We build mains rectifiers for motor drives, chargers and welders.
We need a rectifier diode module that makes up one leg of a single-phase or three-phase bridge.

1. Two diodes in series, with AC, plus and minus connections, for mains up to 480 V. Peak reverse voltage at least 1200 V.
2. 70 A mean per diode with the module's base at 85 °C and no junction above 125 °C. It must survive a 1.5 kA half-wave of 10 ms.
3. The heat sink is earthed. Isolation to it: 2500 V rms for one minute.
4. Two M6 screws, 80 mm apart, hold it to the sink at 5 Nm and must stay tight.
5. Three M5 terminal screws on the centreline, 20 mm apart, in the order AC, plus, minus. The plus terminal is 5 mm from the middle, toward AC. Contact faces are 30 mm above the sink. They take lugs or bars 1 to 4 mm thick and up to 12 mm wide, at 3 Nm, with one tool from above. Each terminal withstands a 40 N upward pull.
6. Between terminals, outside: 5.5 mm through air and 10 mm over the surface.
7. Modules stand side by side: 23 mm wide at most. Mass up to 120 g without screws.
8. Dry cabinet, down to −40 °C. The cabinet guards against touch. Plastics to UL 94 V-0.
9. Keep room at the minus end for two 2.8 mm signal tabs, for a later controlled version. They stay closed here.
10. 200,000 a year, at a works cost below €9.

The maker moulds, presses, machines, solders, pots and tests in house. It buys semiconductors, ceramics, castings, extrusions, plating, turned and headed parts, and fasteners from regular suppliers.

## Design

**What the currents and screws demand**

I choose an 80 A, 1400 V chip, one step above the need, and size the copper for it. A half-wave of 80 A mean is 80 × π/2 = 126 A rms. The AC terminal carries both diodes, so 126 × √2 = 178 A rms. Each chip loses 96 W at 80 A. At 70 A it loses less than 84 W, so the 40 K between base and junction allows 40/84 = 0.48 K/W.

An M5 screw at 3 Nm pulls about 3/(0.2 × 0.005) = 3 kN. The M6 mounting screws at 5 Nm pull 4 to 5 kN, and I take 5 kN. Plastic creeps under such loads, so both must pass through metal.

**Two diodes in a row, not abreast**

Side by side, two 10 mm chip mounts with a 1.5 mm gap, 1 mm insulating margins and the case walls come to about 26 mm. The limit is 23 mm, so the diodes lie end to end between the mounting screws.

One long ceramic could carry both. But bow from unequal expansion grows with the square of length, so I use two tiles of 31.2 × 15 mm. The second diode is the first turned by 180°, so both use the same parts.

**Getting heat out through an insulator**

A 0.1 mm filled polymer layer (1.5 W/mK) over the 125 mm² that the heat crosses would add 0.53 K/W, more than the whole budget. Alumina 0.63 mm thick adds 0.63/(24 × 125) × 1000 = 0.21 K/W. Aluminium nitride would save most of that, but costs several times as much. The cost target settles it: alumina.

Copper 0.3 mm thick covers both faces of each tile, so that they pull alike. Bonding whole sheets and etching the gaps would also work, but blanks come from ordinary press tools. They are brazed to metallised lands. A bare margin of 1 mm and a 1.5 mm gap between pads lie under gel.

Copper expands about six times as much as silicon. Each chip therefore sits between molybdenum plates 0.61 mm thick, whose expansion is much nearer to silicon's.

The base is nickel-plated copper, 3.04 mm thick and 44 g. At 5 mm it would add 28 g and break the mass limit. It is coined 0.25 mm convex, because the soldered tiles pull it the other way, and the screws draw the rest flat to within 0.03 mm.

**Straps instead of wires**

Ten aluminium wires of 0.4 mm have 1.3 mm² of section and would heat by roughly 100 K in one 1.5 kA fault. A copper clip of 7.5 × 0.91 mm heats by less than 2 K. A 5 × 1.52 mm link crosses over one diode to join the other's cathode to the AC pad. These straps run at 17 to 18 A/mm², far above a free bar. They can, because they are short and soldered to cooled pads.

**A terminal that clamps metal to metal**

Tapping the 1.21 mm terminal strip would give only 1.5 turns of thread. A moulded-in insert that sits slightly low would hang the clamp load on plastic. Instead, a bought square nut drops into a pocket in the lid and the terminal's tab is folded over it. Tightening pulls the nut up against the tab, so lug, tab and nut are clamped together and the plastic only stops rotation.

With M5 × 12 screws and 2 mm of washers, the tip lies 20 mm above the sink plus the lug's thickness. The well below ends at 19.3 mm, so the screw cannot bottom. With a 4 mm lug the tip still passes 0.8 mm through the nut.

Below, each terminal has an expansion loop above its soldered foot. Cable forces must not reach that foot, so ears on the riser are cast in epoxy.

**Soft fill below, hard fill only at the back**

Epoxy over the whole circuit would load chips and solder at −40 °C. Silicone gel stays soft, but it swells by nearly a tenth over 100 K and cannot hold a terminal. So gel covers the circuit to 12.5 mm above the sink. A dam in the frame dips 1.5 mm into it and confines a 4.5 mm deep strip of epoxy to the back, around the risers. In front of the dam the gel is free to rise.

**Mounting load past the plastic**

Under a 12 mm washer, 5 kN would put about 60 MPa on the plastic at 85 °C. Hollow brass rivets carry it to the base instead. With a 9.3 mm barrel their shoulders would see 200 MPa, and brass soft enough to flare might settle there. The barrel is therefore 9.9 mm, which gives 34 mm² round the 7.4 mm hole and 5000/34 = 147 MPa. It keeps the hardness that heading gives it, and only the tail is annealed for flaring. The flanges overlap the frame by 0.8 mm and press it into a wet silicone bead 0.3 mm thick, which seals the gel in and takes up tolerance.

**Case and surface distance**

Frame and lid are glass-filled PBT, V-0 grade. The frame's catches are formed from below, so a two-part mould makes it. The lid's hooks need slides. A flat lid would leave just 10 mm between tabs, with nothing in hand. Grooves 2.1 mm deep raise the path to over 12 mm. Two pockets at the minus end have blind slots of 3.2 × 0.8 mm for the later signal tabs.

**Processes at 200,000 a year**

Terminals, clips and link come from progressive dies, each in one thickness with bend radii of at least 0.8 times that. The base is stamped, then drilled and countersunk. Rivets are cold headed, which wastes less brass than turning. Chips, screws with captive washers, and nuts are bought.

**Order of assembly**

1. Braze the copper to the tiles.
2. Stack tiles, plates, chips, clips, link and terminals on the base in a jig, and solder under vacuum.
3. Lay the bead, lower the frame, insert the rivets and flare them.
4. Pour, cure and inspect the gel, then pour the epoxy.
5. Snap the lid on while the epoxy is liquid, so that it lines up the risers, then cure.
6. Drop in the nuts and fold the tabs.
7. Test, and fit the screws.

**Check against the brief**

1. Circuit and voltage: met, with chips rated 1400 V.
2. Current: the chip is rated 80 A. Junction to base is about 0.4 K/W by estimate, so 85 + 0.4 × 84 = 119 °C. To be tested. Surge: designed for 2 kA, to be tested.
3. Isolation: designed for 3000 V, to be tested.
4. Mounting: pitch and 6.3 mm bores met. Holding 5 Nm is to be tested, with the rivet's hard shoulder at 147 MPa.
5. Terminals: positions, height and lug range met, and one tool fits all three screws. The 3 Nm torque and the 40 N pull are to be tested. At 40 N the fold sees 108 MPa, and it begins to open near 90 N, so heavy bars need their own supports.
6. Spacing: met, with 8 mm through air between 12 mm lugs and over 12 mm along the surface.
7. Width: met, 20.8 mm at the frame's rim. Mass: met at about 106 g, though I first aimed at 95 g.
8. V-0: met by the frame and lid; the epoxy, gel and adhesive are to be tested. Service at −40 °C: to be tested. The case breathes through the terminal slots and is not hermetic, which a dry cabinet allows.
9. Signal tabs: met, with room kept and the slots closed.
10. Cost: not costed. Alumina, pressed copper, headed rivets, standard nuts and repeated parts serve it.

design.py (build123d, millimetres) builds the pieces and their assembly, and ends with product, the parts list, where each made piece names the folder of its shop programs. Its other words: bodies: what moves as one, the first standing still; joins: how the copies of a body hold; joints: a tree, each at 0 in the pose drawn; flexible: thin and springy; followers: pushed along until they touch; order: each copy with the way it comes from, and how far; show: about six seconds of the product at work; stands: false if it is held, hung or bolted down; mounted: what a wall, door or bench holds; comes_out: pulls right out; bends: pressed aside as the other moves; part_of: the larger machine; in_place: wound, tied or threaded where it sits; yearly: how many are made in a year; spec: the ratings, loads, sizes and flows of such a product; tools: tool points with their payload.

FILE: design.py
"""Dual rectifier diode module, 1400 V, 80 A. Terminal 1 is AC, 2 is plus, 3 is minus."""
from functools import cache
from math import radians, tan

from build123d import *


# Case: module 20 (TO-240AA), terminals for M5 lugs
LENGTH, WIDTH, HEIGHT = 93, 20.8, 30
MOUNT_PITCH, MOUNT_BORE = 80, 6.3
TERMINAL_PITCH, MIDDLE_X = 20, 5
TERMINAL_X = [MIDDLE_X + i * TERMINAL_PITCH for i in (1, 0, -1)]
SEATS = [(x, 0) for x in TERMINAL_X]
MOUNTS = [(side * MOUNT_PITCH / 2, 0) for side in (-1, 1)]
WALL, DRAFT, PLAY = 1.3, 0.6, 0.1
SIDE_PLAY, END_PLAY = 0.15, 0.2  # a side, across and along the mouldings

# Baseplate and rivets
BASE_L, BASE_W, BASE_R = 90.8, 18.7, 1.2
BASE_T = 3.04
PRE_BOW, BOW = 0.25, 0.03  # convex between the mounts: as coined, and once soldered and bolted down
FLANGE_D, FLANGE_T, MOUTH, EDGE = 11.8, 1.2, 0.5, 0.2
BARREL_D, TAIL_D, FLARE = 9.9, 7.3, 0.7
TAIL_Z = 0.3  # the tail stays clear of the heat sink
BASE_HOLE = TAIL_D + PLAY

# Frame
RIM_Z, SHELF_Z, CHEEK_Z, SEAM_Z, STEP_Z = 1, 6.5, 12, 21.5, 24
BOX_L, CORNER_R, STEP_X, STEP_RUN = 67.4, 2.2, 29.5, 0.5
ROOM_L, ROOM_W, INSIDE_R = BOX_L - 2 * WALL, 17.8, 0.6
CORING_L, CORING_W, CORING_Y = 8, 2.2, 7.5  # under the shelves
SILL_W, SILL_Z = 15.8, 4.5  # the opening between the sills that lie on the bead
BEAD_L, BEAD_W, BEAD_T = 68.6, 1.2, 0.3  # a bead of 0.7 across, as the frame squeezes it
BED_Z = BASE_T + BEAD_T
DAM_Y, DAM_T, DAM_Z, DAM_H = 4, 1.2, 11, 6.5  # dips in the gel and keeps the epoxy round the risers
GEL_Z, FILL_Z = 12.5, 17

# Lid
LID_L, LID_W, LID_CHAMFER, LID_R = 67.2, 20.1, 0.6, 0.4
GROOVE_FLOOR, GROOVE_DEPTH, GROOVE_ANGLE = 2.8, 2.1, 10
GROOVES = [(x - TERMINAL_PITCH / 2, 0) for x in TERMINAL_X[:2]]
DECK_X, DECK_Z, POCKET_Z, POCKET_WALL, RIB_T = -26.5, 25.3, 22.5, 0.9, 1.6
GATE_SLOT_L, GATE_SLOT_W, GATE_SLOT_X, GATE_SLOT_Y, GATE_SLOT_PITCH = 3.2, 0.8, -30.2, 5, 2
GATE_SLOT_DEPTH = 0.5  # blind
NUT_POCKET_AF, NUT_POCKET_DEPTH, NUT_POCKET_R, NUT_WALL = 8.3, 4.3, 0.4, 1.7
BOSS_Z, WELL_D, WELL_Z = 23, 5.8, 19.3
GUIDE_X, GUIDE_W, FUNNEL_H, FUNNEL_ANGLE = 5.2, 4.4, 1.5, 30
SEAT_FALL, SEAT_PLAY = 2, 0.3  # degrees that a tab is overbent as it is folded, and its room
BARRIER_T, BARRIER_Z, TONGUE_W, TONGUE_Z = 1.2, 18, 3, 14
LONG_KEY, SHORT_KEY, KEY_T, KEY_Z = 6.5, 1.8, 1.6, 19.5
HOOK_W, HOOK_T, BARB, BARB_H, BARB_LAND, CATCH_Z, CATCH_PLAY = 4.4, 0.8, 0.5, 1.5, 0.3, 14.3, 0.15
CHANNEL_L, CHANNEL_W, SHUT_OFF = 4, 5, 0.4

# Substrates: alumina clad with copper, x measured from the middle of the module
TILE_X, TILE_L, TILE_W, TILE_T = 16, 31.2, 15, 0.63
FOIL_T, MARGIN, PAD_GAP, CATHODE_PAD_L, BLANK_R = 0.3, 1, 1.5, 17.1, 0.5
FOIL_L, FOIL_W = TILE_L - 2 * MARGIN, TILE_W - 2 * MARGIN
ANODE_PAD_L = FOIL_L - PAD_GAP - CATHODE_PAD_L
CATHODE_PAD_X = TILE_X - (FOIL_L - CATHODE_PAD_L) / 2
ANODE_PAD_X = TILE_X + (FOIL_L - ANODE_PAD_L) / 2
TILE_Z = BASE_T + FOIL_T
PAD_Z = TILE_Z + TILE_T
CIRCUIT_Z = PAD_Z + FOIL_T

# Chips, cathode down between molybdenum plates, and their straps
CHIP_X, CHIP_W, CHIP_T = 13.2, 9.5, 0.3
CATHODE_PLATE_W, ANODE_PLATE_W, PLATE_T = 10, 7.5, 0.61
STACK_H = CHIP_T + 2 * PLATE_T
CLIP_W, CLIP_FOOT_W, CLIP_T, CLIP_R, CLIP_STEP, CLIP_CORNER = 7.5, 12, 0.91, 0.75, 5, 0.45
CLIP_TAIL, CLIP_KNEE, CLIP_ARCH, CLIP_ANGLE, CLIP_SPAN, CLIP_FOOT = 3.4, 2.6, 1.8, 55, 6.7, 3.1
LINK_W, LINK_T, LINK_R, LINK_RISE, LINK_FOOT, LINK_Y = 5, 1.52, 1.25, 5.6, 6.4, -3.8

# Terminals
TAB_W, TAB_T, TAB_FRONT, TAB_CORNER, RISER_Y, TAB_R = 10, 1.21, -6.2, 1.5, 6.6, 1.1
TAB_HOLE_W, TAB_HOLE_L, SLOT_PLAY = 5.7, 6.4, 0.15
LOOP_Y, TOE_Y, LOOP_RISE = 0.3, 6.3, 4.7  # the expansion loop
EAR_Z, EAR_H, EAR_W, EAR_ANGLE, EAR_R = 7.7, 3, 13.4, 30, 0.6  # the ears that the epoxy grips
INNER_FOOT_W, OUTER_FOOT_W, FOOT_MARGIN = 6, 7, 0.2
INNER_X, OUTER_X = (TILE_X + side * (FOIL_L / 2 - FOOT_MARGIN) for side in (-1, 1))
FEET = [(OUTER_X - OUTER_FOOT_W, OUTER_X), (INNER_X, INNER_X + INNER_FOOT_W), (-OUTER_X, OUTER_FOOT_W - OUTER_X)]
AC_FOOT, PLUS_FOOT, MINUS_FOOT = ((left - x, right - x) for (left, right), x in zip(FEET, TERMINAL_X))
LID_Z = HEIGHT - TAB_T
ROOF_Z = LID_Z - WALL

# M5 x 12 screws with their washers, and DIN 557 square nuts
THREAD_D, THREAD_PITCH, HEX_AF, HEAD_H = 5, 0.8, 8, 3.5
SCREW_L, NUT_AF, NUT_CORNERS, NUT_H, NUT_CHAMFER = 12, 8, 11, 4, 0.8
HEX_CORNERS, HEAD_CHAMFER, TIP_CHAMFER = 9.2, 0.8, 0.5
DISH_D, DISH_DEPTH, CROSS_L, CROSS_W, CROSS_DEPTH, CROSS_TAPER = 6.8, 0.4, 4.8, 1, 2.6, 12
WASHER_D, WASHER_BORE, WASHER_T = 12, 4.6, 0.8
SPRING_D, SPRING_BORE, SPRING_T, SPRING_FREE, SPRING_SPLIT = 8.5, 4.7, 1.2, 2.2, 10
NECK_D, NECK_L = 4.4, 4  # the rolled thread keeps the washers on the neck
HEAD_Z, HEAD_TURN = [35.3, 34.5, 34.2], [-22, 22, -14]
TIGHT_Z = HEIGHT + WASHER_T + SPRING_T

ON_FLOOR = (Align.CENTER, Align.CENTER, Align.MIN)
SLOPE = tan(radians(DRAFT))
HOOK_X = ROOM_L / 2 - SLOPE * (STEP_Z - CATCH_Z) - END_PLAY
SEAM = [(-BOX_L / 2, SEAM_Z), (STEP_X, SEAM_Z), (STEP_X + STEP_RUN, STEP_Z), (BOX_L / 2, STEP_Z)]


def plate(length, width, thickness, radius=BLANK_R):
    with BuildPart() as part:
        with BuildSketch():
            RectangleRounded(length, width, radius)
        extrude(amount=thickness)
    return part.part


def strip_section(path, thickness, radius):
    """The edge of a strip that is bent along a middle line."""
    with BuildSketch() as section:
        with BuildLine():
            FilletPolyline(*path, radius=radius + thickness / 2)
        trace(line_width=thickness)
    return section.sketch


def make_baseplate():
    # Coined convex by PRE_BOW against the pull of the soldered substrates; the BOW that stays is drawn flat
    with BuildPart() as base:
        add(plate(BASE_L, BASE_W, BASE_T, BASE_R))
        with Locations(Plane.XY.rotated((180, 0, 0))), Locations(*MOUNTS):
            CounterSinkHole(BASE_HOLE / 2, BASE_HOLE / 2 + FLARE, counter_sink_angle=90)
    return base.part


def make_bead():
    """The rivets press the frame into it while it is wet, so that it takes up the scatter of shelf and barrel."""
    with BuildPart() as bead:
        with BuildSketch():
            Rectangle(BEAD_L, SILL_W + 2 * BEAD_W)
            Rectangle(BEAD_L - 2 * BEAD_W, SILL_W, mode=Mode.SUBTRACT)
        extrude(amount=BEAD_T)
    return bead.part


def frame_underside():
    """The baseplate's seat, the channels at whose tops the lid's hooks catch, the coring, and the way under the dam."""
    with BuildPart() as room:
        with BuildSketch(Plane.XY.offset(BED_Z)):
            RectangleRounded(BASE_L + 2 * END_PLAY, BASE_W + 2 * SIDE_PLAY, BASE_R + PLAY)
        extrude(amount=RIM_Z - BED_Z, taper=-DRAFT)
        with BuildSketch(Plane.XY.offset(BED_Z)):
            with GridLocations(ROOM_L + 2 * (BARB + PLAY) - CHANNEL_L, 0, 2, 1):
                Rectangle(CHANNEL_L, CHANNEL_W)
        extrude(amount=CATCH_Z - BED_Z, taper=DRAFT)
        with BuildSketch(Plane.XY.offset(BED_Z)):
            with GridLocations(MOUNT_PITCH, 2 * CORING_Y, 2, 2):
                RectangleRounded(CORING_L, CORING_W, INSIDE_R)
        extrude(amount=SHELF_Z - WALL - BED_Z, taper=DRAFT)
        with BuildSketch(Plane.XY.offset(BED_Z)), Locations((0, DAM_Y)):
            Rectangle(ROOM_L, DAM_T + 2 * SHUT_OFF)
        with BuildSketch(Plane.XY.offset(DAM_Z)), Locations((0, DAM_Y)):
            Rectangle(ROOM_L - 2 * SLOPE * (DAM_Z - BED_Z), DAM_T)
        loft()
    return room.part


def frame_room():
    with BuildPart() as room:
        with BuildSketch(Plane.XY.offset(STEP_Z)):
            RectangleRounded(ROOM_L, ROOM_W, INSIDE_R)
        extrude(amount=BASE_T - STEP_Z, taper=DRAFT)
        with GridLocations(0, SILL_W + WALL, 1, 2):
            Box(ROOM_L, WALL, SILL_Z, align=ON_FLOOR, mode=Mode.SUBTRACT)
    return room.part


@cache
def make_frame():
    with BuildPart() as frame:
        with BuildSketch(Plane.XY.offset(RIM_Z)):
            RectangleRounded(LENGTH, WIDTH, CORNER_R)
        extrude(amount=STEP_Z - RIM_Z, taper=DRAFT)
        with BuildSketch(Plane.XZ):  # sloping cheeks and the stepped seam
            Polygon((-LENGTH / 2, 0), (LENGTH / 2, 0), (LENGTH / 2, CHEEK_Z), *SEAM[::-1],
                    (-LENGTH / 2, CHEEK_Z), align=None)
        extrude(amount=WIDTH, both=True, mode=Mode.INTERSECT)
        with BuildSketch(Plane.XY.offset(SHELF_Z)):  # mounting shelves
            with GridLocations(LENGTH + 2 * SLOPE * (STEP_Z - SHELF_Z), 0, 2, 1):
                RectangleRounded(LENGTH - BOX_L, ROOM_W, INSIDE_R)
        extrude(amount=STEP_Z, taper=-DRAFT, mode=Mode.SUBTRACT)
        with Locations(*MOUNTS):
            Hole(BARREL_D / 2 + SIDE_PLAY)
        add(frame_room(), mode=Mode.SUBTRACT)
        with BuildSketch(Plane.XY.offset(DAM_Z)), Locations((0, DAM_Y)):
            Rectangle(ROOM_L + WALL, DAM_T)
        extrude(amount=DAM_H, taper=DRAFT)
        add(frame_underside(), mode=Mode.SUBTRACT)
    return frame.part


def lid_hollow():
    with BuildPart() as hollow:
        with BuildSketch(Plane.XY.offset(SEAM_Z)), Locations(((DECK_X + WALL + HOOK_X) / 2, 0)):
            RectangleRounded(HOOK_X - DECK_X - WALL, ROOM_W - 2 * (SIDE_PLAY + PLAY), INSIDE_R)
        extrude(amount=ROOF_Z - SEAM_Z, taper=DRAFT)
        with BuildSketch(Plane.XY.offset(LID_Z - GROOVE_DEPTH - WALL)), Locations(GROOVES):
            Rectangle(GROOVE_FLOOR + 2 * WALL, LID_W)
        extrude(amount=GROOVE_DEPTH, taper=-GROOVE_ANGLE, mode=Mode.SUBTRACT)
    return hollow.part


def nut_seats():
    """Square pockets over blind wells for the screws' tips."""
    with BuildPart() as seats:
        with BuildSketch(Plane.XY.offset(LID_Z)), Locations(SEATS):
            RectangleRounded(NUT_POCKET_AF, NUT_POCKET_AF, NUT_POCKET_R)
        extrude(amount=-NUT_POCKET_DEPTH, taper=DRAFT)
        with BuildSketch(Plane.XY.offset(LID_Z)), Locations(SEATS):
            Circle(WELL_D / 2)
        extrude(amount=WELL_Z - LID_Z, taper=DRAFT)
    return seats.part


def spigot(z):
    """The outline within which the lid enters the frame, at height z."""
    grow = 2 * SLOPE * (z - STEP_Z)
    with BuildSketch() as outline:
        RectangleRounded(ROOM_L - 2 * END_PLAY + grow, ROOM_W - 2 * SIDE_PLAY + grow, INSIDE_R)
    return outline.sketch


@cache
def make_lid():
    with BuildPart() as lid:
        with BuildSketch(Plane.XY.offset(SEAM_Z)):
            Rectangle(LID_L, LID_W)
        extrude(amount=LID_Z - SEAM_Z, taper=DRAFT)
        with BuildSketch(Plane.XZ):  # the gate deck and the seam's step
            Polygon((-BOX_L / 2, DECK_Z), (DECK_X, DECK_Z), (DECK_X + SLOPE * (LID_Z - DECK_Z), LID_Z),
                    (-BOX_L / 2, LID_Z), align=None)
            Polygon((BOX_L / 2, SEAM_Z), *SEAM[:0:-1], align=None)
        extrude(amount=LID_W, both=True, mode=Mode.SUBTRACT)
        with BuildSketch(Plane.XY.offset(LID_Z - GROOVE_DEPTH)), Locations(GROOVES):  # creepage grooves
            Rectangle(GROOVE_FLOOR, WIDTH)
        extrude(amount=GROOVE_DEPTH, taper=-GROOVE_ANGLE, mode=Mode.SUBTRACT)
        fillet(lid.edges(Select.LAST).filter_by(Axis.Y).group_by(Axis.Z)[0], LID_R)
        chamfer(lid.edges().group_by(Axis.Z)[-1], LID_CHAMFER)
        for end in (0, -1):
            fillet(lid.faces().sort_by(Axis.X)[end].edges().group_by(Axis.Z)[1], LID_R)

        # Two gate pockets, parted by a rib; their slots stay shut in a diode module
        deck_l = LID_L / 2 + DECK_X
        with BuildSketch(Plane.XY.offset(DECK_Z)), Locations((DECK_X, 0)):
            Rectangle(deck_l - POCKET_WALL, LID_W - 2 * POCKET_WALL, align=(Align.MAX, Align.CENTER))
        extrude(amount=POCKET_Z - DECK_Z, taper=DRAFT, mode=Mode.SUBTRACT)
        with BuildSketch(Plane.XY.offset(POCKET_Z)) as rib:
            with Locations((PLAY - LID_L / 2, 0)):
                Rectangle(deck_l + WALL, RIB_T, align=(Align.MIN, Align.CENTER))
            fillet(rib.vertices().group_by(Axis.X)[0], LID_CHAMFER)
        extrude(amount=LID_Z - POCKET_Z, taper=DRAFT)
        with BuildSketch(Plane.XY.offset(POCKET_Z)):
            with Locations((GATE_SLOT_X, GATE_SLOT_Y), (GATE_SLOT_X, -GATE_SLOT_Y)):
                with GridLocations(0, GATE_SLOT_PITCH, 1, 3):
                    Rectangle(GATE_SLOT_L, GATE_SLOT_W)
        extrude(amount=-GATE_SLOT_DEPTH, mode=Mode.SUBTRACT)
        add(lid_hollow(), mode=Mode.SUBTRACT)

        # A boss round each nut, tied to the back wall by two guides that hold the riser's edges
        with BuildSketch(Plane.XY.offset(ROOF_Z)):
            with Locations(SEATS):
                RectangleRounded(NUT_POCKET_AF + 2 * NUT_WALL, NUT_POCKET_AF + 2 * NUT_WALL, INSIDE_R)
                with Locations((-GUIDE_X, NUT_POCKET_AF / 2), (GUIDE_X, NUT_POCKET_AF / 2)):
                    Rectangle(GUIDE_W, LID_W, align=(Align.CENTER, Align.MIN))
            add(spigot(ROOF_Z), mode=Mode.INTERSECT)
        extrude(amount=BOSS_Z - ROOF_Z, taper=DRAFT)
        with BuildSketch(Plane.XY.offset(BOSS_Z)), Locations(SEATS):
            Circle(WELL_D / 2 + WALL)
        extrude(amount=WELL_Z - WALL - BOSS_Z, taper=DRAFT)
        add(nut_seats(), mode=Mode.SUBTRACT)

        # The risers' slots: rounded where the tab is folded, and with a funnel below
        slot_l, slot_w, grow = TAB_W + 2 * SLOT_PLAY, TAB_T + 2 * SLOT_PLAY, 2 * SLOPE * (LID_Z - BOSS_Z - FUNNEL_H)
        with BuildSketch(Plane.XY.offset(LID_Z)), Locations(SEATS), Locations((0, RISER_Y)):
            Rectangle(slot_l, slot_w)
        extrude(amount=BOSS_Z - LID_Z, taper=-DRAFT, mode=Mode.SUBTRACT)
        fillet(lid.edges(Select.LAST).group_by(Axis.Z)[-1].group_by(Axis.Y)[0], TAB_R)
        with BuildSketch(Plane.XY.offset(BOSS_Z + FUNNEL_H)), Locations(SEATS), Locations((0, RISER_Y)):
            Rectangle(slot_l + grow, slot_w + grow)
        extrude(amount=-FUNNEL_H, taper=-FUNNEL_ANGLE, mode=Mode.SUBTRACT)

        # The tabs' seats fall toward the front
        with BuildSketch(Plane((0, NUT_POCKET_AF / 2, LID_Z)).rotated((SEAT_FALL, 0, 0))) as seats:
            with Locations(SEATS):
                Rectangle(TAB_W + 2 * SEAT_PLAY, NUT_POCKET_AF / 2 - TAB_FRONT + SEAT_PLAY,
                          align=(Align.CENTER, Align.MAX))
            chamfer(seats.vertices().group_by(Axis.Y)[0], TAB_CORNER)
        extrude(amount=WALL, mode=Mode.SUBTRACT)

        # Barriers between the terminals lead the lid into the frame, and their tongues set in the epoxy
        root, front, back = ROOF_Z - GROOVE_DEPTH, RISER_Y - TONGUE_W / 2, RISER_Y + TONGUE_W / 2
        with BuildPart():
            with BuildSketch(Plane.XY.offset(root)):
                with Locations(GROOVES):
                    Rectangle(BARRIER_T, LID_W)
                add(spigot(root), mode=Mode.INTERSECT)
            extrude(amount=TONGUE_Z - root, taper=DRAFT)
            with BuildSketch(Plane.YZ):
                Polygon((-back, BARRIER_Z), (front - PLAY, BARRIER_Z), (front, TONGUE_Z), (back - PLAY, TONGUE_Z),
                        (back, BARRIER_Z), (LID_W / 2, root), (-LID_W / 2, root), align=None)
            extrude(amount=LID_L, both=True, mode=Mode.INTERSECT)

        for side, root, key_l in ((-1, SEAM_Z, LONG_KEY), (1, ROOF_Z, SHORT_KEY)):
            # Keys, which pass the terminals' torque to the frame's stiff corners
            with BuildSketch(Plane.XY.offset(root)):
                with Locations((side * ROOM_L / 2, 0)), GridLocations(0, ROOM_W, 1, 2):
                    Rectangle(2 * key_l, 2 * KEY_T)
                add(spigot(root), mode=Mode.INTERSECT)
            extrude(amount=KEY_Z - root, taper=DRAFT)

            # A snap hook, which ends above the gel
            barb, reach = CATCH_Z - CATCH_PLAY, END_PLAY + BARB
            lean, tip = SLOPE * (root - barb), barb - BARB_H
            hook = [(lean, root), (-HOOK_T - lean, root), (-HOOK_T, barb), (END_PLAY - HOOK_T, tip), (0, tip),
                    (reach, barb - BARB_LAND), (reach, barb), (0, barb)]
            with BuildSketch(Plane.XZ):
                Polygon(*[(side * (HOOK_X + x), z) for x, z in hook][::side], align=None)
            extrude(amount=HOOK_W / 2, both=True)
        with BuildSketch(Plane.XY.offset(ROOF_Z)), Locations((HOOK_X, 0)):  # a web from the end boss to its hook
            Rectangle(NUT_WALL, HOOK_W, align=(Align.MAX, Align.CENTER))
        extrude(amount=BOSS_Z - ROOF_Z)
    return lid.part


def make_rivet(flared=True):
    """The barrel carries the mounting screw's load past the plastic; the tail is flared after fitting."""
    bore, tail, top = MOUNT_BORE / 2, TAIL_D / 2, SHELF_Z + FLANGE_T
    spread = BASE_HOLE / 2 + FLARE - TAIL_Z - tail
    end = [(bore, TAIL_Z + spread), (bore + spread, TAIL_Z), (tail + spread, TAIL_Z), (tail, TAIL_Z + spread)]
    with BuildPart() as rivet:
        with BuildSketch(Plane.XZ) as section:
            Polygon(*(end if flared else [(bore, TAIL_Z), (tail, TAIL_Z)]), (tail, BASE_T), (BARREL_D / 2, BASE_T),
                    (BARREL_D / 2, SHELF_Z), (FLANGE_D / 2, SHELF_Z), (FLANGE_D / 2, top), (bore, top), align=None)
            mouth, rim = section.vertices().group_by(Axis.Y)[-1].sort_by(Axis.X)
            chamfer(mouth, MOUTH)
            chamfer(section.vertices().sort_by_distance(rim)[0], EDGE)
        revolve(axis=Axis.Z)
    return rivet.part


def make_tile():
    with BuildPart() as tile:
        Box(TILE_L, TILE_W, TILE_T, align=ON_FLOOR)
    return tile.part


# The copper is blanked before bonding instead of etched after it
def make_backing_foil():
    return plate(FOIL_L, FOIL_W, FOIL_T)


def make_cathode_pad():
    return plate(CATHODE_PAD_L, FOIL_W, FOIL_T)


def make_anode_pad():
    return plate(ANODE_PAD_L, FOIL_W, FOIL_T)


def make_cathode_plate():
    return plate(CATHODE_PLATE_W, CATHODE_PLATE_W, PLATE_T)


def make_anode_plate():
    return plate(ANODE_PLATE_W, ANODE_PLATE_W, PLATE_T)


def make_chip():
    with BuildPart() as chip:
        Box(CHIP_W, CHIP_W, CHIP_T, align=ON_FLOOR)
    return chip.part


def clip_path():
    """From the anode plate, in an arch over the chip's edge, down to the anode pad."""
    foot, seat = CLIP_T / 2, STACK_H + CLIP_T / 2
    crown, run = seat + CLIP_ARCH, CLIP_ARCH / tan(radians(CLIP_ANGLE))
    return [(-CLIP_TAIL, seat), (CLIP_KNEE, seat), (CLIP_KNEE + run, crown),
            (CLIP_SPAN, crown), (CLIP_SPAN, foot), (CLIP_SPAN + CLIP_FOOT, foot)]


def make_clip():
    with BuildPart() as clip:
        with BuildSketch(Plane.XZ):
            add(strip_section(clip_path(), CLIP_T, CLIP_R))
        extrude(amount=CLIP_FOOT_W, both=True)
        with BuildSketch() as plan:  # it widens on its crown, for a broad foot
            with Locations((CLIP_STEP, 0)):
                Rectangle(TILE_L, CLIP_W)
                Rectangle(TILE_L, CLIP_FOOT_W, align=(Align.MIN, Align.CENTER))
            fillet(plan.vertices(), CLIP_CORNER)
        extrude(amount=GEL_Z, both=True, mode=Mode.INTERSECT)
    return clip.part


def link_path():
    """From the left diode's cathode pad, over the right diode, to the pad of terminal 1."""
    foot, top = LINK_T / 2, LINK_T / 2 + LINK_RISE
    left, right = -INNER_X - INNER_FOOT_W, OUTER_X
    return [(left, foot), (left + LINK_FOOT, foot), (left + LINK_FOOT, top),
            (right - LINK_FOOT, top), (right - LINK_FOOT, foot), (right, foot)]


def make_link():
    with BuildPart() as link:
        with BuildSketch(Plane.XZ):
            add(strip_section(link_path(), LINK_T, LINK_R))
        extrude(amount=LINK_W / 2, both=True)
    return link.part


def terminal_path():
    """Foot, expansion loop, riser and tab, in y and z."""
    foot, loop, tab = TAB_T / 2, TAB_T / 2 + LOOP_RISE, HEIGHT - CIRCUIT_Z - TAB_T / 2
    return [(TOE_Y, foot), (LOOP_Y, foot), (LOOP_Y, loop), (RISER_Y, loop), (RISER_Y, tab), (TAB_FRONT, tab)]


def terminal_outline(foot):
    """Seen from the front: the foot, the ears with sloping shoulders, and the riser."""
    sides = []
    for side, foot_x in zip((-1, 1), foot):
        ear = max(EAR_W / 2, side * foot_x)
        neck_z = EAR_Z + EAR_H + (ear - TAB_W / 2) * tan(radians(EAR_ANGLE))
        sides.append([(foot_x, -HEIGHT), (foot_x, EAR_Z), (side * ear, EAR_Z), (side * ear, EAR_Z + EAR_H),
                      (side * TAB_W / 2, neck_z), (side * TAB_W / 2, 2 * HEIGHT)])
    with BuildSketch() as outline:
        Polygon(*sides[1], *sides[0][::-1], align=None)
        fillet(outline.vertices(), EAR_R)
    return outline.sketch


def terminal(foot, path):
    root, tip = (Vector(0, *point) for point in path[-2:])
    along = (tip - root).normalized()
    tab = Plane(tip, x_dir=(1, 0, 0), z_dir=Vector(1, 0, 0).cross(along))
    with BuildPart() as part:
        with BuildSketch(Plane.YZ):
            add(strip_section(path, TAB_T, TAB_R))
        extrude(amount=TERMINAL_PITCH, both=True)
        with BuildSketch(Plane.XZ):
            add(terminal_outline(foot))
        extrude(amount=WIDTH, both=True, mode=Mode.INTERSECT)
        chamfer(part.edges().filter_by(Axis(tip, tab.z_dir)).group_by(Axis(tip, along))[-1], TAB_CORNER)
        with BuildSketch(tab), Locations((0, TAB_FRONT)):
            SlotOverall(TAB_HOLE_L, TAB_HOLE_W, rotation=90)
        extrude(amount=TAB_T, both=True, mode=Mode.SUBTRACT)
    return part.part


def make_ac_terminal():
    return terminal(AC_FOOT, terminal_path())


def make_plus_terminal():
    return terminal(PLUS_FOOT, terminal_path())


def make_minus_terminal():
    return terminal(MINUS_FOOT, terminal_path())


def both_diodes(x, z):
    """A place in the right diode, and the same place in the left one, which is turned round."""
    return [Rot(0, 0, turn) * Pos(x, 0, z) for turn in (0, 180)]


FOILS, TILES = both_diodes(TILE_X, BASE_T), both_diodes(TILE_X, TILE_Z)
CATHODE_PADS, ANODE_PADS = both_diodes(CATHODE_PAD_X, PAD_Z), both_diodes(ANODE_PAD_X, PAD_Z)
STACKS, CHIPS = both_diodes(CHIP_X, CIRCUIT_Z), both_diodes(CHIP_X, CIRCUIT_Z + PLATE_T)
ANODE_PLATES = both_diodes(CHIP_X, CIRCUIT_Z + PLATE_T + CHIP_T)
LINK = Pos(0, LINK_Y, CIRCUIT_Z)
AC, PLUS, MINUS = (Pos(x, 0, CIRCUIT_Z) for x in TERMINAL_X)


def make_gel():
    wetted = [(make_frame(), [Pos()]), (make_backing_foil(), FOILS), (make_tile(), TILES),
              (make_cathode_pad(), CATHODE_PADS), (make_anode_pad(), ANODE_PADS), (make_cathode_plate(), STACKS),
              (make_chip(), CHIPS), (make_anode_plate(), ANODE_PLATES), (make_clip(), STACKS), (make_link(), [LINK]),
              (make_ac_terminal(), [AC]), (make_plus_terminal(), [PLUS]), (make_minus_terminal(), [MINUS])]
    with BuildPart() as gel:
        with Locations((0, 0, BASE_T)):
            Box(BEAD_L - 2 * BEAD_W, ROOM_W, GEL_Z - BASE_T, align=ON_FLOOR)
            add(make_bead(), mode=Mode.SUBTRACT)
        for piece, places in wetted:
            with Locations(places):
                add(piece, mode=Mode.SUBTRACT)
    return gel.part


def make_hard_fill():
    """Epoxy behind the dam locks the risers and the lid to the frame. In front of the dam the gel is free to swell."""
    wetted = [make_frame(), make_lid(), AC * make_ac_terminal(), PLUS * make_plus_terminal(),
              MINUS * make_minus_terminal()]
    with BuildPart() as fill:
        with Locations((0, DAM_Y, GEL_Z)):
            Box(ROOM_L, ROOM_W / 2 - DAM_Y, FILL_Z - GEL_Z, align=(Align.CENTER, Align.MIN, Align.MIN))
        add(wetted, mode=Mode.SUBTRACT)
    return fill.part


def make_nut():
    """Its flat face is up, against the tab."""
    with BuildPart() as nut:
        Cylinder(NUT_CORNERS / 2, NUT_H, align=ON_FLOOR)
        chamfer(nut.edges().sort_by(Axis.Z)[0], NUT_CHAMFER)
        Box(NUT_AF, NUT_AF, NUT_H, align=ON_FLOOR, mode=Mode.INTERSECT)
        Hole(THREAD_D / 2)
    return nut.part


def screw_head():
    """A hexagon with its corners chamfered at both ends."""
    with BuildPart() as head:
        Cylinder(HEX_CORNERS / 2, HEAD_H, align=ON_FLOOR)
        chamfer(head.edges().filter_by(GeomType.CIRCLE), HEAD_CHAMFER)
        with BuildSketch():
            RegularPolygon(HEX_AF / 2, 6, major_radius=False)
        extrude(amount=HEAD_H, mode=Mode.INTERSECT)
    return head.part


def make_screw():
    floor = HEAD_H - DISH_DEPTH
    with BuildPart() as screw:
        with BuildSketch():
            Circle(NECK_D / 2)
        extrude(amount=-NECK_L)
        with BuildSketch(Plane.XY.offset(-NECK_L)):
            Circle(THREAD_D / 2)
        extrude(amount=NECK_L - SCREW_L)
        chamfer(screw.edges().sort_by(Axis.Z)[0], TIP_CHAMFER)
        add(screw_head())
        with BuildSketch(Plane.XY.offset(HEAD_H)):
            Circle(DISH_D / 2)
        extrude(amount=-DISH_DEPTH, taper=45, mode=Mode.SUBTRACT)
        for plane in (Plane.XZ, Plane.YZ):  # cross recess, size 2
            with BuildSketch(plane):
                Polygon((-CROSS_L / 2, floor), (-CROSS_W, floor - CROSS_DEPTH), (CROSS_W, floor - CROSS_DEPTH),
                        (CROSS_L / 2, floor), align=None)
            extrude(amount=CROSS_W / 2, both=True, mode=Mode.SUBTRACT)
        with BuildSketch(Plane.XY.offset(floor)):
            RegularPolygon(CROSS_L / 3, 4)
        extrude(amount=-CROSS_DEPTH, taper=CROSS_TAPER, mode=Mode.SUBTRACT)
    return screw.part


def make_flat_washer():
    with BuildPart() as washer:
        Cylinder(WASHER_D / 2, WASHER_T, align=ON_FLOOR)
        fillet(washer.edges().sort_by(Axis.Z)[-1], EDGE)
        Hole(WASHER_BORE / 2)
    return washer.part


def make_spring_washer():
    """One open turn, standing at its free height."""
    radius, rise = (SPRING_D + SPRING_BORE) / 4, SPRING_FREE - SPRING_T
    with BuildPart() as washer:
        with BuildLine():
            Helix(rise * 360 / (360 - SPRING_SPLIT), rise, radius, center=(0, 0, SPRING_T / 2))
        with BuildSketch(Plane.XZ), Locations((radius, SPRING_T / 2)):
            RectangleRounded((SPRING_D - SPRING_BORE) / 2, SPRING_T, EDGE)
        sweep(is_frenet=True)
    return washer.part


if __name__ == "__main__":
    rivet, foil, tile, chip, clip = make_rivet(), make_backing_foil(), make_tile(), make_chip(), make_clip()
    cathode_pad, anode_pad = make_cathode_pad(), make_anode_pad()
    cathode_plate, anode_plate = make_cathode_plate(), make_anode_plate()
    nut, screw, flat_washer, spring_washer = make_nut(), make_screw(), make_flat_washer(), make_spring_washer()
    heads = [Location((x, 0, z), (0, 0, turn)) for x, z, turn in zip(TERMINAL_X, HEAD_Z, HEAD_TURN)]
    assembly = Compound(children=[
        Location() * make_baseplate(),  # Baseplate-1
        Location() * make_frame(),  # Frame-1
        Location() * make_lid(),  # Lid-1
        Location() * make_gel(),  # Gel-1
        Location() * make_hard_fill(),  # Hard fill-1
        Location((0, 0, BASE_T)) * make_bead(),  # Adhesive bead-1
        *[Location(at) * rivet for at in MOUNTS],  # Hollow rivet
        *[place * foil for place in FOILS],  # Backing foil
        *[place * tile for place in TILES],  # Ceramic tile
        *[place * cathode_pad for place in CATHODE_PADS],  # Cathode pad
        *[place * anode_pad for place in ANODE_PADS],  # Anode pad
        *[place * cathode_plate for place in STACKS],  # Cathode plate
        *[place * chip for place in CHIPS],  # Diode chip
        *[place * anode_plate for place in ANODE_PLATES],  # Anode plate
        *[place * clip for place in STACKS],  # Clip
        LINK * make_link(),  # Midpoint link-1
        AC * make_ac_terminal(),  # AC terminal-1
        PLUS * make_plus_terminal(),  # Plus terminal-1
        MINUS * make_minus_terminal(),  # Minus terminal-1
        *[Location((x, 0, LID_Z - NUT_POCKET_DEPTH)) * nut for x in TERMINAL_X],  # Nut
        *[head * screw for head in heads],  # Screw
        *[head * Pos(0, 0, -NECK_L) * flat_washer for head in heads],  # Flat washer
        *[head * Pos(0, 0, WASHER_T - NECK_L) * Rot(0, 0, 90) * spring_washer for head in heads],  # Spring washer
    ])

DIODES, POLES = (1, 2), (1, 2, 3)
TERMINALS = ["AC terminal-1", "Plus terminal-1", "Minus terminal-1"]
RIVETS = ["Hollow rivet-1", "Hollow rivet-2"]
SCREW_SET = "cross-recessed hexagon screw M5 x 12 with captive spring washer and plain washer"


def turn_to(pole, head_z):
    return 360 * (head_z - HEAD_Z[pole - 1]) / THREAD_PITCH


def made(folder, material, finish, **more):
    return {"folder": folder, "material": material, "finish": finish, **more}


def lower(*copies, travel=10):
    return {"put": list(copies), "from": [0, 0, 1], "travel": travel}


def each(name, numbers):
    return [f"{name}-{n}" for n in numbers]


product = {
    "name": "Dual rectifier diode module 1400 V 80 A",
    "yearly": 200000,
    "part_of": "mains rectifier",
    "stands": False,
    "mounted": ["Baseplate-1"],
    "pieces": {
        "Baseplate": made("baseplate", "copper", "nickel"),  # half-hard C1020, 250 MPa
        "Frame": made("frame", "PBT-GF30 V0", "#e6e2da plastic"),
        "Lid": made("lid", "PBT-GF30 V0", "#e6e2da plastic"),
        "Gel": made("gel", "silicone gel", "clear"),
        "Hard fill": made("hard_fill", "cast epoxy", "black plastic"),
        "Adhesive bead": made("bead", "silicone", "grey rubber"),
        "Hollow rivet": made("rivet", "brass C260", "nickel", set=True),  # hard as headed, only the tail annealed
        "Backing foil": made("backing_foil", "copper OFHC", "copper"),
        "Ceramic tile": made("tile", "ceramic Al2O3", "white ceramic"),
        "Cathode pad": made("cathode_pad", "copper OFHC", "copper"),
        "Anode pad": made("anode_pad", "copper OFHC", "copper"),
        "Cathode plate": made("cathode_plate", "molybdenum", "nickel"),
        "Anode plate": made("anode_plate", "molybdenum", "nickel"),
        "Clip": made("clip", "copper ETP", "copper"),
        "Midpoint link": made("link", "copper ETP", "copper"),
        # The terminals' strip is half-hard
        "AC terminal": made("ac_terminal", "copper ETP", "nickel", set=True),
        "Plus terminal": made("plus_terminal", "copper ETP", "nickel", set=True),
        "Minus terminal": made("minus_terminal", "copper ETP", "nickel", set=True),
        "Diode chip": {"bought": "rectifier diode chip 1400 V 80 A 96 W, solderable faces, 9.5 x 9.5 x 0.3",
                       "material": "crystal silicon", "finish": "dark grey", "grams": 0.06},
        "Nut": {"bought": "square nut DIN 557 M5", "material": "steel", "finish": "nickel", "grams": 1.4,
                "threads": [{"male": False, "d": THREAD_D, "pitch": THREAD_PITCH,
                             "from": [0, 0, 0], "to": [0, 0, NUT_H]}]},
        "Flat washer": {"bought": SCREW_SET, "material": "steel", "finish": "nickel", "grams": 0.6},
        "Spring washer": {"bought": SCREW_SET, "material": "spring steel", "finish": "nickel", "grams": 0.35,
                          "flexible": True},
        "Screw": {"bought": SCREW_SET, "material": "steel", "finish": "nickel", "grams": 3,
                  "threads": [{"male": True, "d": THREAD_D, "pitch": THREAD_PITCH,
                               "from": [0, 0, -NECK_L], "to": [0, 0, -SCREW_L]}]},
    },
    # A nut rises 0.3 in its pocket as it is tightened, and each washer turns freely on its screw
    "bodies": {"module": ["Baseplate-1"],
               **{f"screw {n}": [f"Screw-{n}"] for n in POLES},
               **{f"washers {n}": [f"Flat washer-{n}", f"Spring washer-{n}"] for n in POLES}},
    "joins": [
        *[[f"{copper}-{n}", f"Ceramic tile-{n}", "braze"]
          for n in DIODES for copper in ("Backing foil", "Cathode pad", "Anode pad")],
        # Vacuum reflow in a jig that holds the risers upright. The preforms are 0.05 in the chip's stack, 0.2 under
        # the clip's foot, which levels it, and 0.15 elsewhere; they are drawn without thickness
        *[[f"Backing foil-{n}", "Baseplate-1", "solder"] for n in DIODES],
        *[[f"{a}-{n}", f"{b}-{n}", "solder"] for n in DIODES for a, b in (
            ("Cathode plate", "Cathode pad"), ("Diode chip", "Cathode plate"), ("Anode plate", "Diode chip"),
            ("Clip", "Anode plate"), ("Clip", "Anode pad"))],
        ["Midpoint link-1", "Cathode pad-2", "solder"],
        ["Midpoint link-1", "Anode pad-1", "solder"],
        ["AC terminal-1", "Anode pad-1", "solder"],
        ["Plus terminal-1", "Cathode pad-1", "solder"],
        ["Minus terminal-1", "Anode pad-2", "solder"],
        # Bead, gel and epoxy take no glue: they cure in place and stick to all that they wet
        ["Adhesive bead-1", "Baseplate-1", "glue"],
        ["Adhesive bead-1", "Frame-1", "glue"],
        ["Gel-1", "Frame-1", "glue"],
        *[["Hard fill-1", held, "glue"] for held in ("Frame-1", "Lid-1", *TERMINALS)],
        *[[rivet, "Baseplate-1", "stake"] for rivet in RIVETS],
        ["Lid-1", "Frame-1", "snap"],
    ],
    "joints": [
        *[{"name": f"terminal {n}", "type": "screw", "on": "module", "moves": f"screw {n}", "at": [x, 0, HEIGHT],
           "axis": [0, 0, 1], "pitch": THREAD_PITCH, "range": [turn_to(n, TIGHT_Z), turn_to(n, LID_Z + SCREW_L)],
           "comes_out": True} for n, x in zip(POLES, TERMINAL_X)],
        # The last millimetre of this slide presses the spring washer flat
        *[{"name": f"washer play {n}", "type": "slide", "on": f"screw {n}", "moves": f"washers {n}",
           "at": [x, 0, HEIGHT], "axis": [0, 0, 1], "range": [0, NECK_L - WASHER_T - SPRING_T]}
          for n, x in zip(POLES, TERMINAL_X)],
    ],
    "followers": [{"joint": f"washer play {n}", "between": [f"Flat washer-{n}", tab], "toward": -1}
                  for n, tab in zip(POLES, TERMINALS)],
    "bends": [[f"Spring washer-{n}", f"Screw-{n}"] for n in POLES],
    "order": [
        *[{"group": f"substrate {n}", "steps": [{"put": [f"Backing foil-{n}"]}, lower(f"Ceramic tile-{n}"),
                                                lower(f"Cathode pad-{n}", f"Anode pad-{n}")]} for n in DIODES],
        {"put": ["Baseplate-1"]},
        *[lower(f"@substrate {n}") for n in DIODES],
        *[lower(*each(name, DIODES)) for name in ("Cathode plate", "Diode chip", "Anode plate", "Clip")],
        lower("Midpoint link-1"),
        lower(*TERMINALS),
        {"put": ["Adhesive bead-1"], "in_place": "poured"},  # laid as a paste from a nozzle
        lower("Frame-1", travel=50),
        lower(*RIVETS, travel=30),
        {"put": ["Gel-1"], "in_place": "poured"},  # cured and inspected while the case is open
        {"put": ["Hard fill-1"], "in_place": "poured"},  # cured once the lid has lined the risers up
        lower("Lid-1", travel=40),
        lower(*each("Nut", POLES), travel=25),  # then the tabs are folded over them
        *[lower(f"Screw-{n}", f"Spring washer-{n}", f"Flat washer-{n}", travel=20)
          for n in POLES],  # screwed in
    ],
    "show": [*[{"move": {f"terminal {n}": turn_to(n, TIGHT_Z)}, "seconds": 1.5} for n in POLES],
             {"move": {f"terminal {n}": 0 for n in POLES}, "seconds": 1.5}],
    # Grams are without screws, volts the peak reverse voltage, amps a diode's mean, ka its 10 ms surge
    # Each chip loses 96 W and the copper 8 W in all; the isolation is tested at 3000 V rms for a minute
    # The rectifier provides the fuse, the guard, supports for its bars, and earth through the heat sink
    "spec": {"size": [LENGTH, WIDTH, max(HEAD_Z) + HEAD_H], "grams": 106, "volts": 1400, "amps": 80, "hz": 50, "ka": 2,
             "watts_lost": 200, "cooling": "baseplate on a heat sink", "ip": 0,
             "mates": [["Baseplate-1", "module 20"], *[[nut, "M5"] for nut in each("Nut", POLES)]],
             "swap": {"pull": [0, 0, 1], "grip": "Frame-1", "live": False, "tools": True},
             "loads": [*[{"joint": f"terminal {n}", "newton_metres": 3} for n in POLES],
                       *[{"on": tab, "newtons": 40, "way": [0, 0, 1], "at": [x, 0, HEIGHT]}
                         for tab, x in zip(TERMINALS, TERMINAL_X)],
                       *[{"on": rivet, "newtons": 5000, "way": [0, 0, -1]} for rivet in RIVETS]]},
}
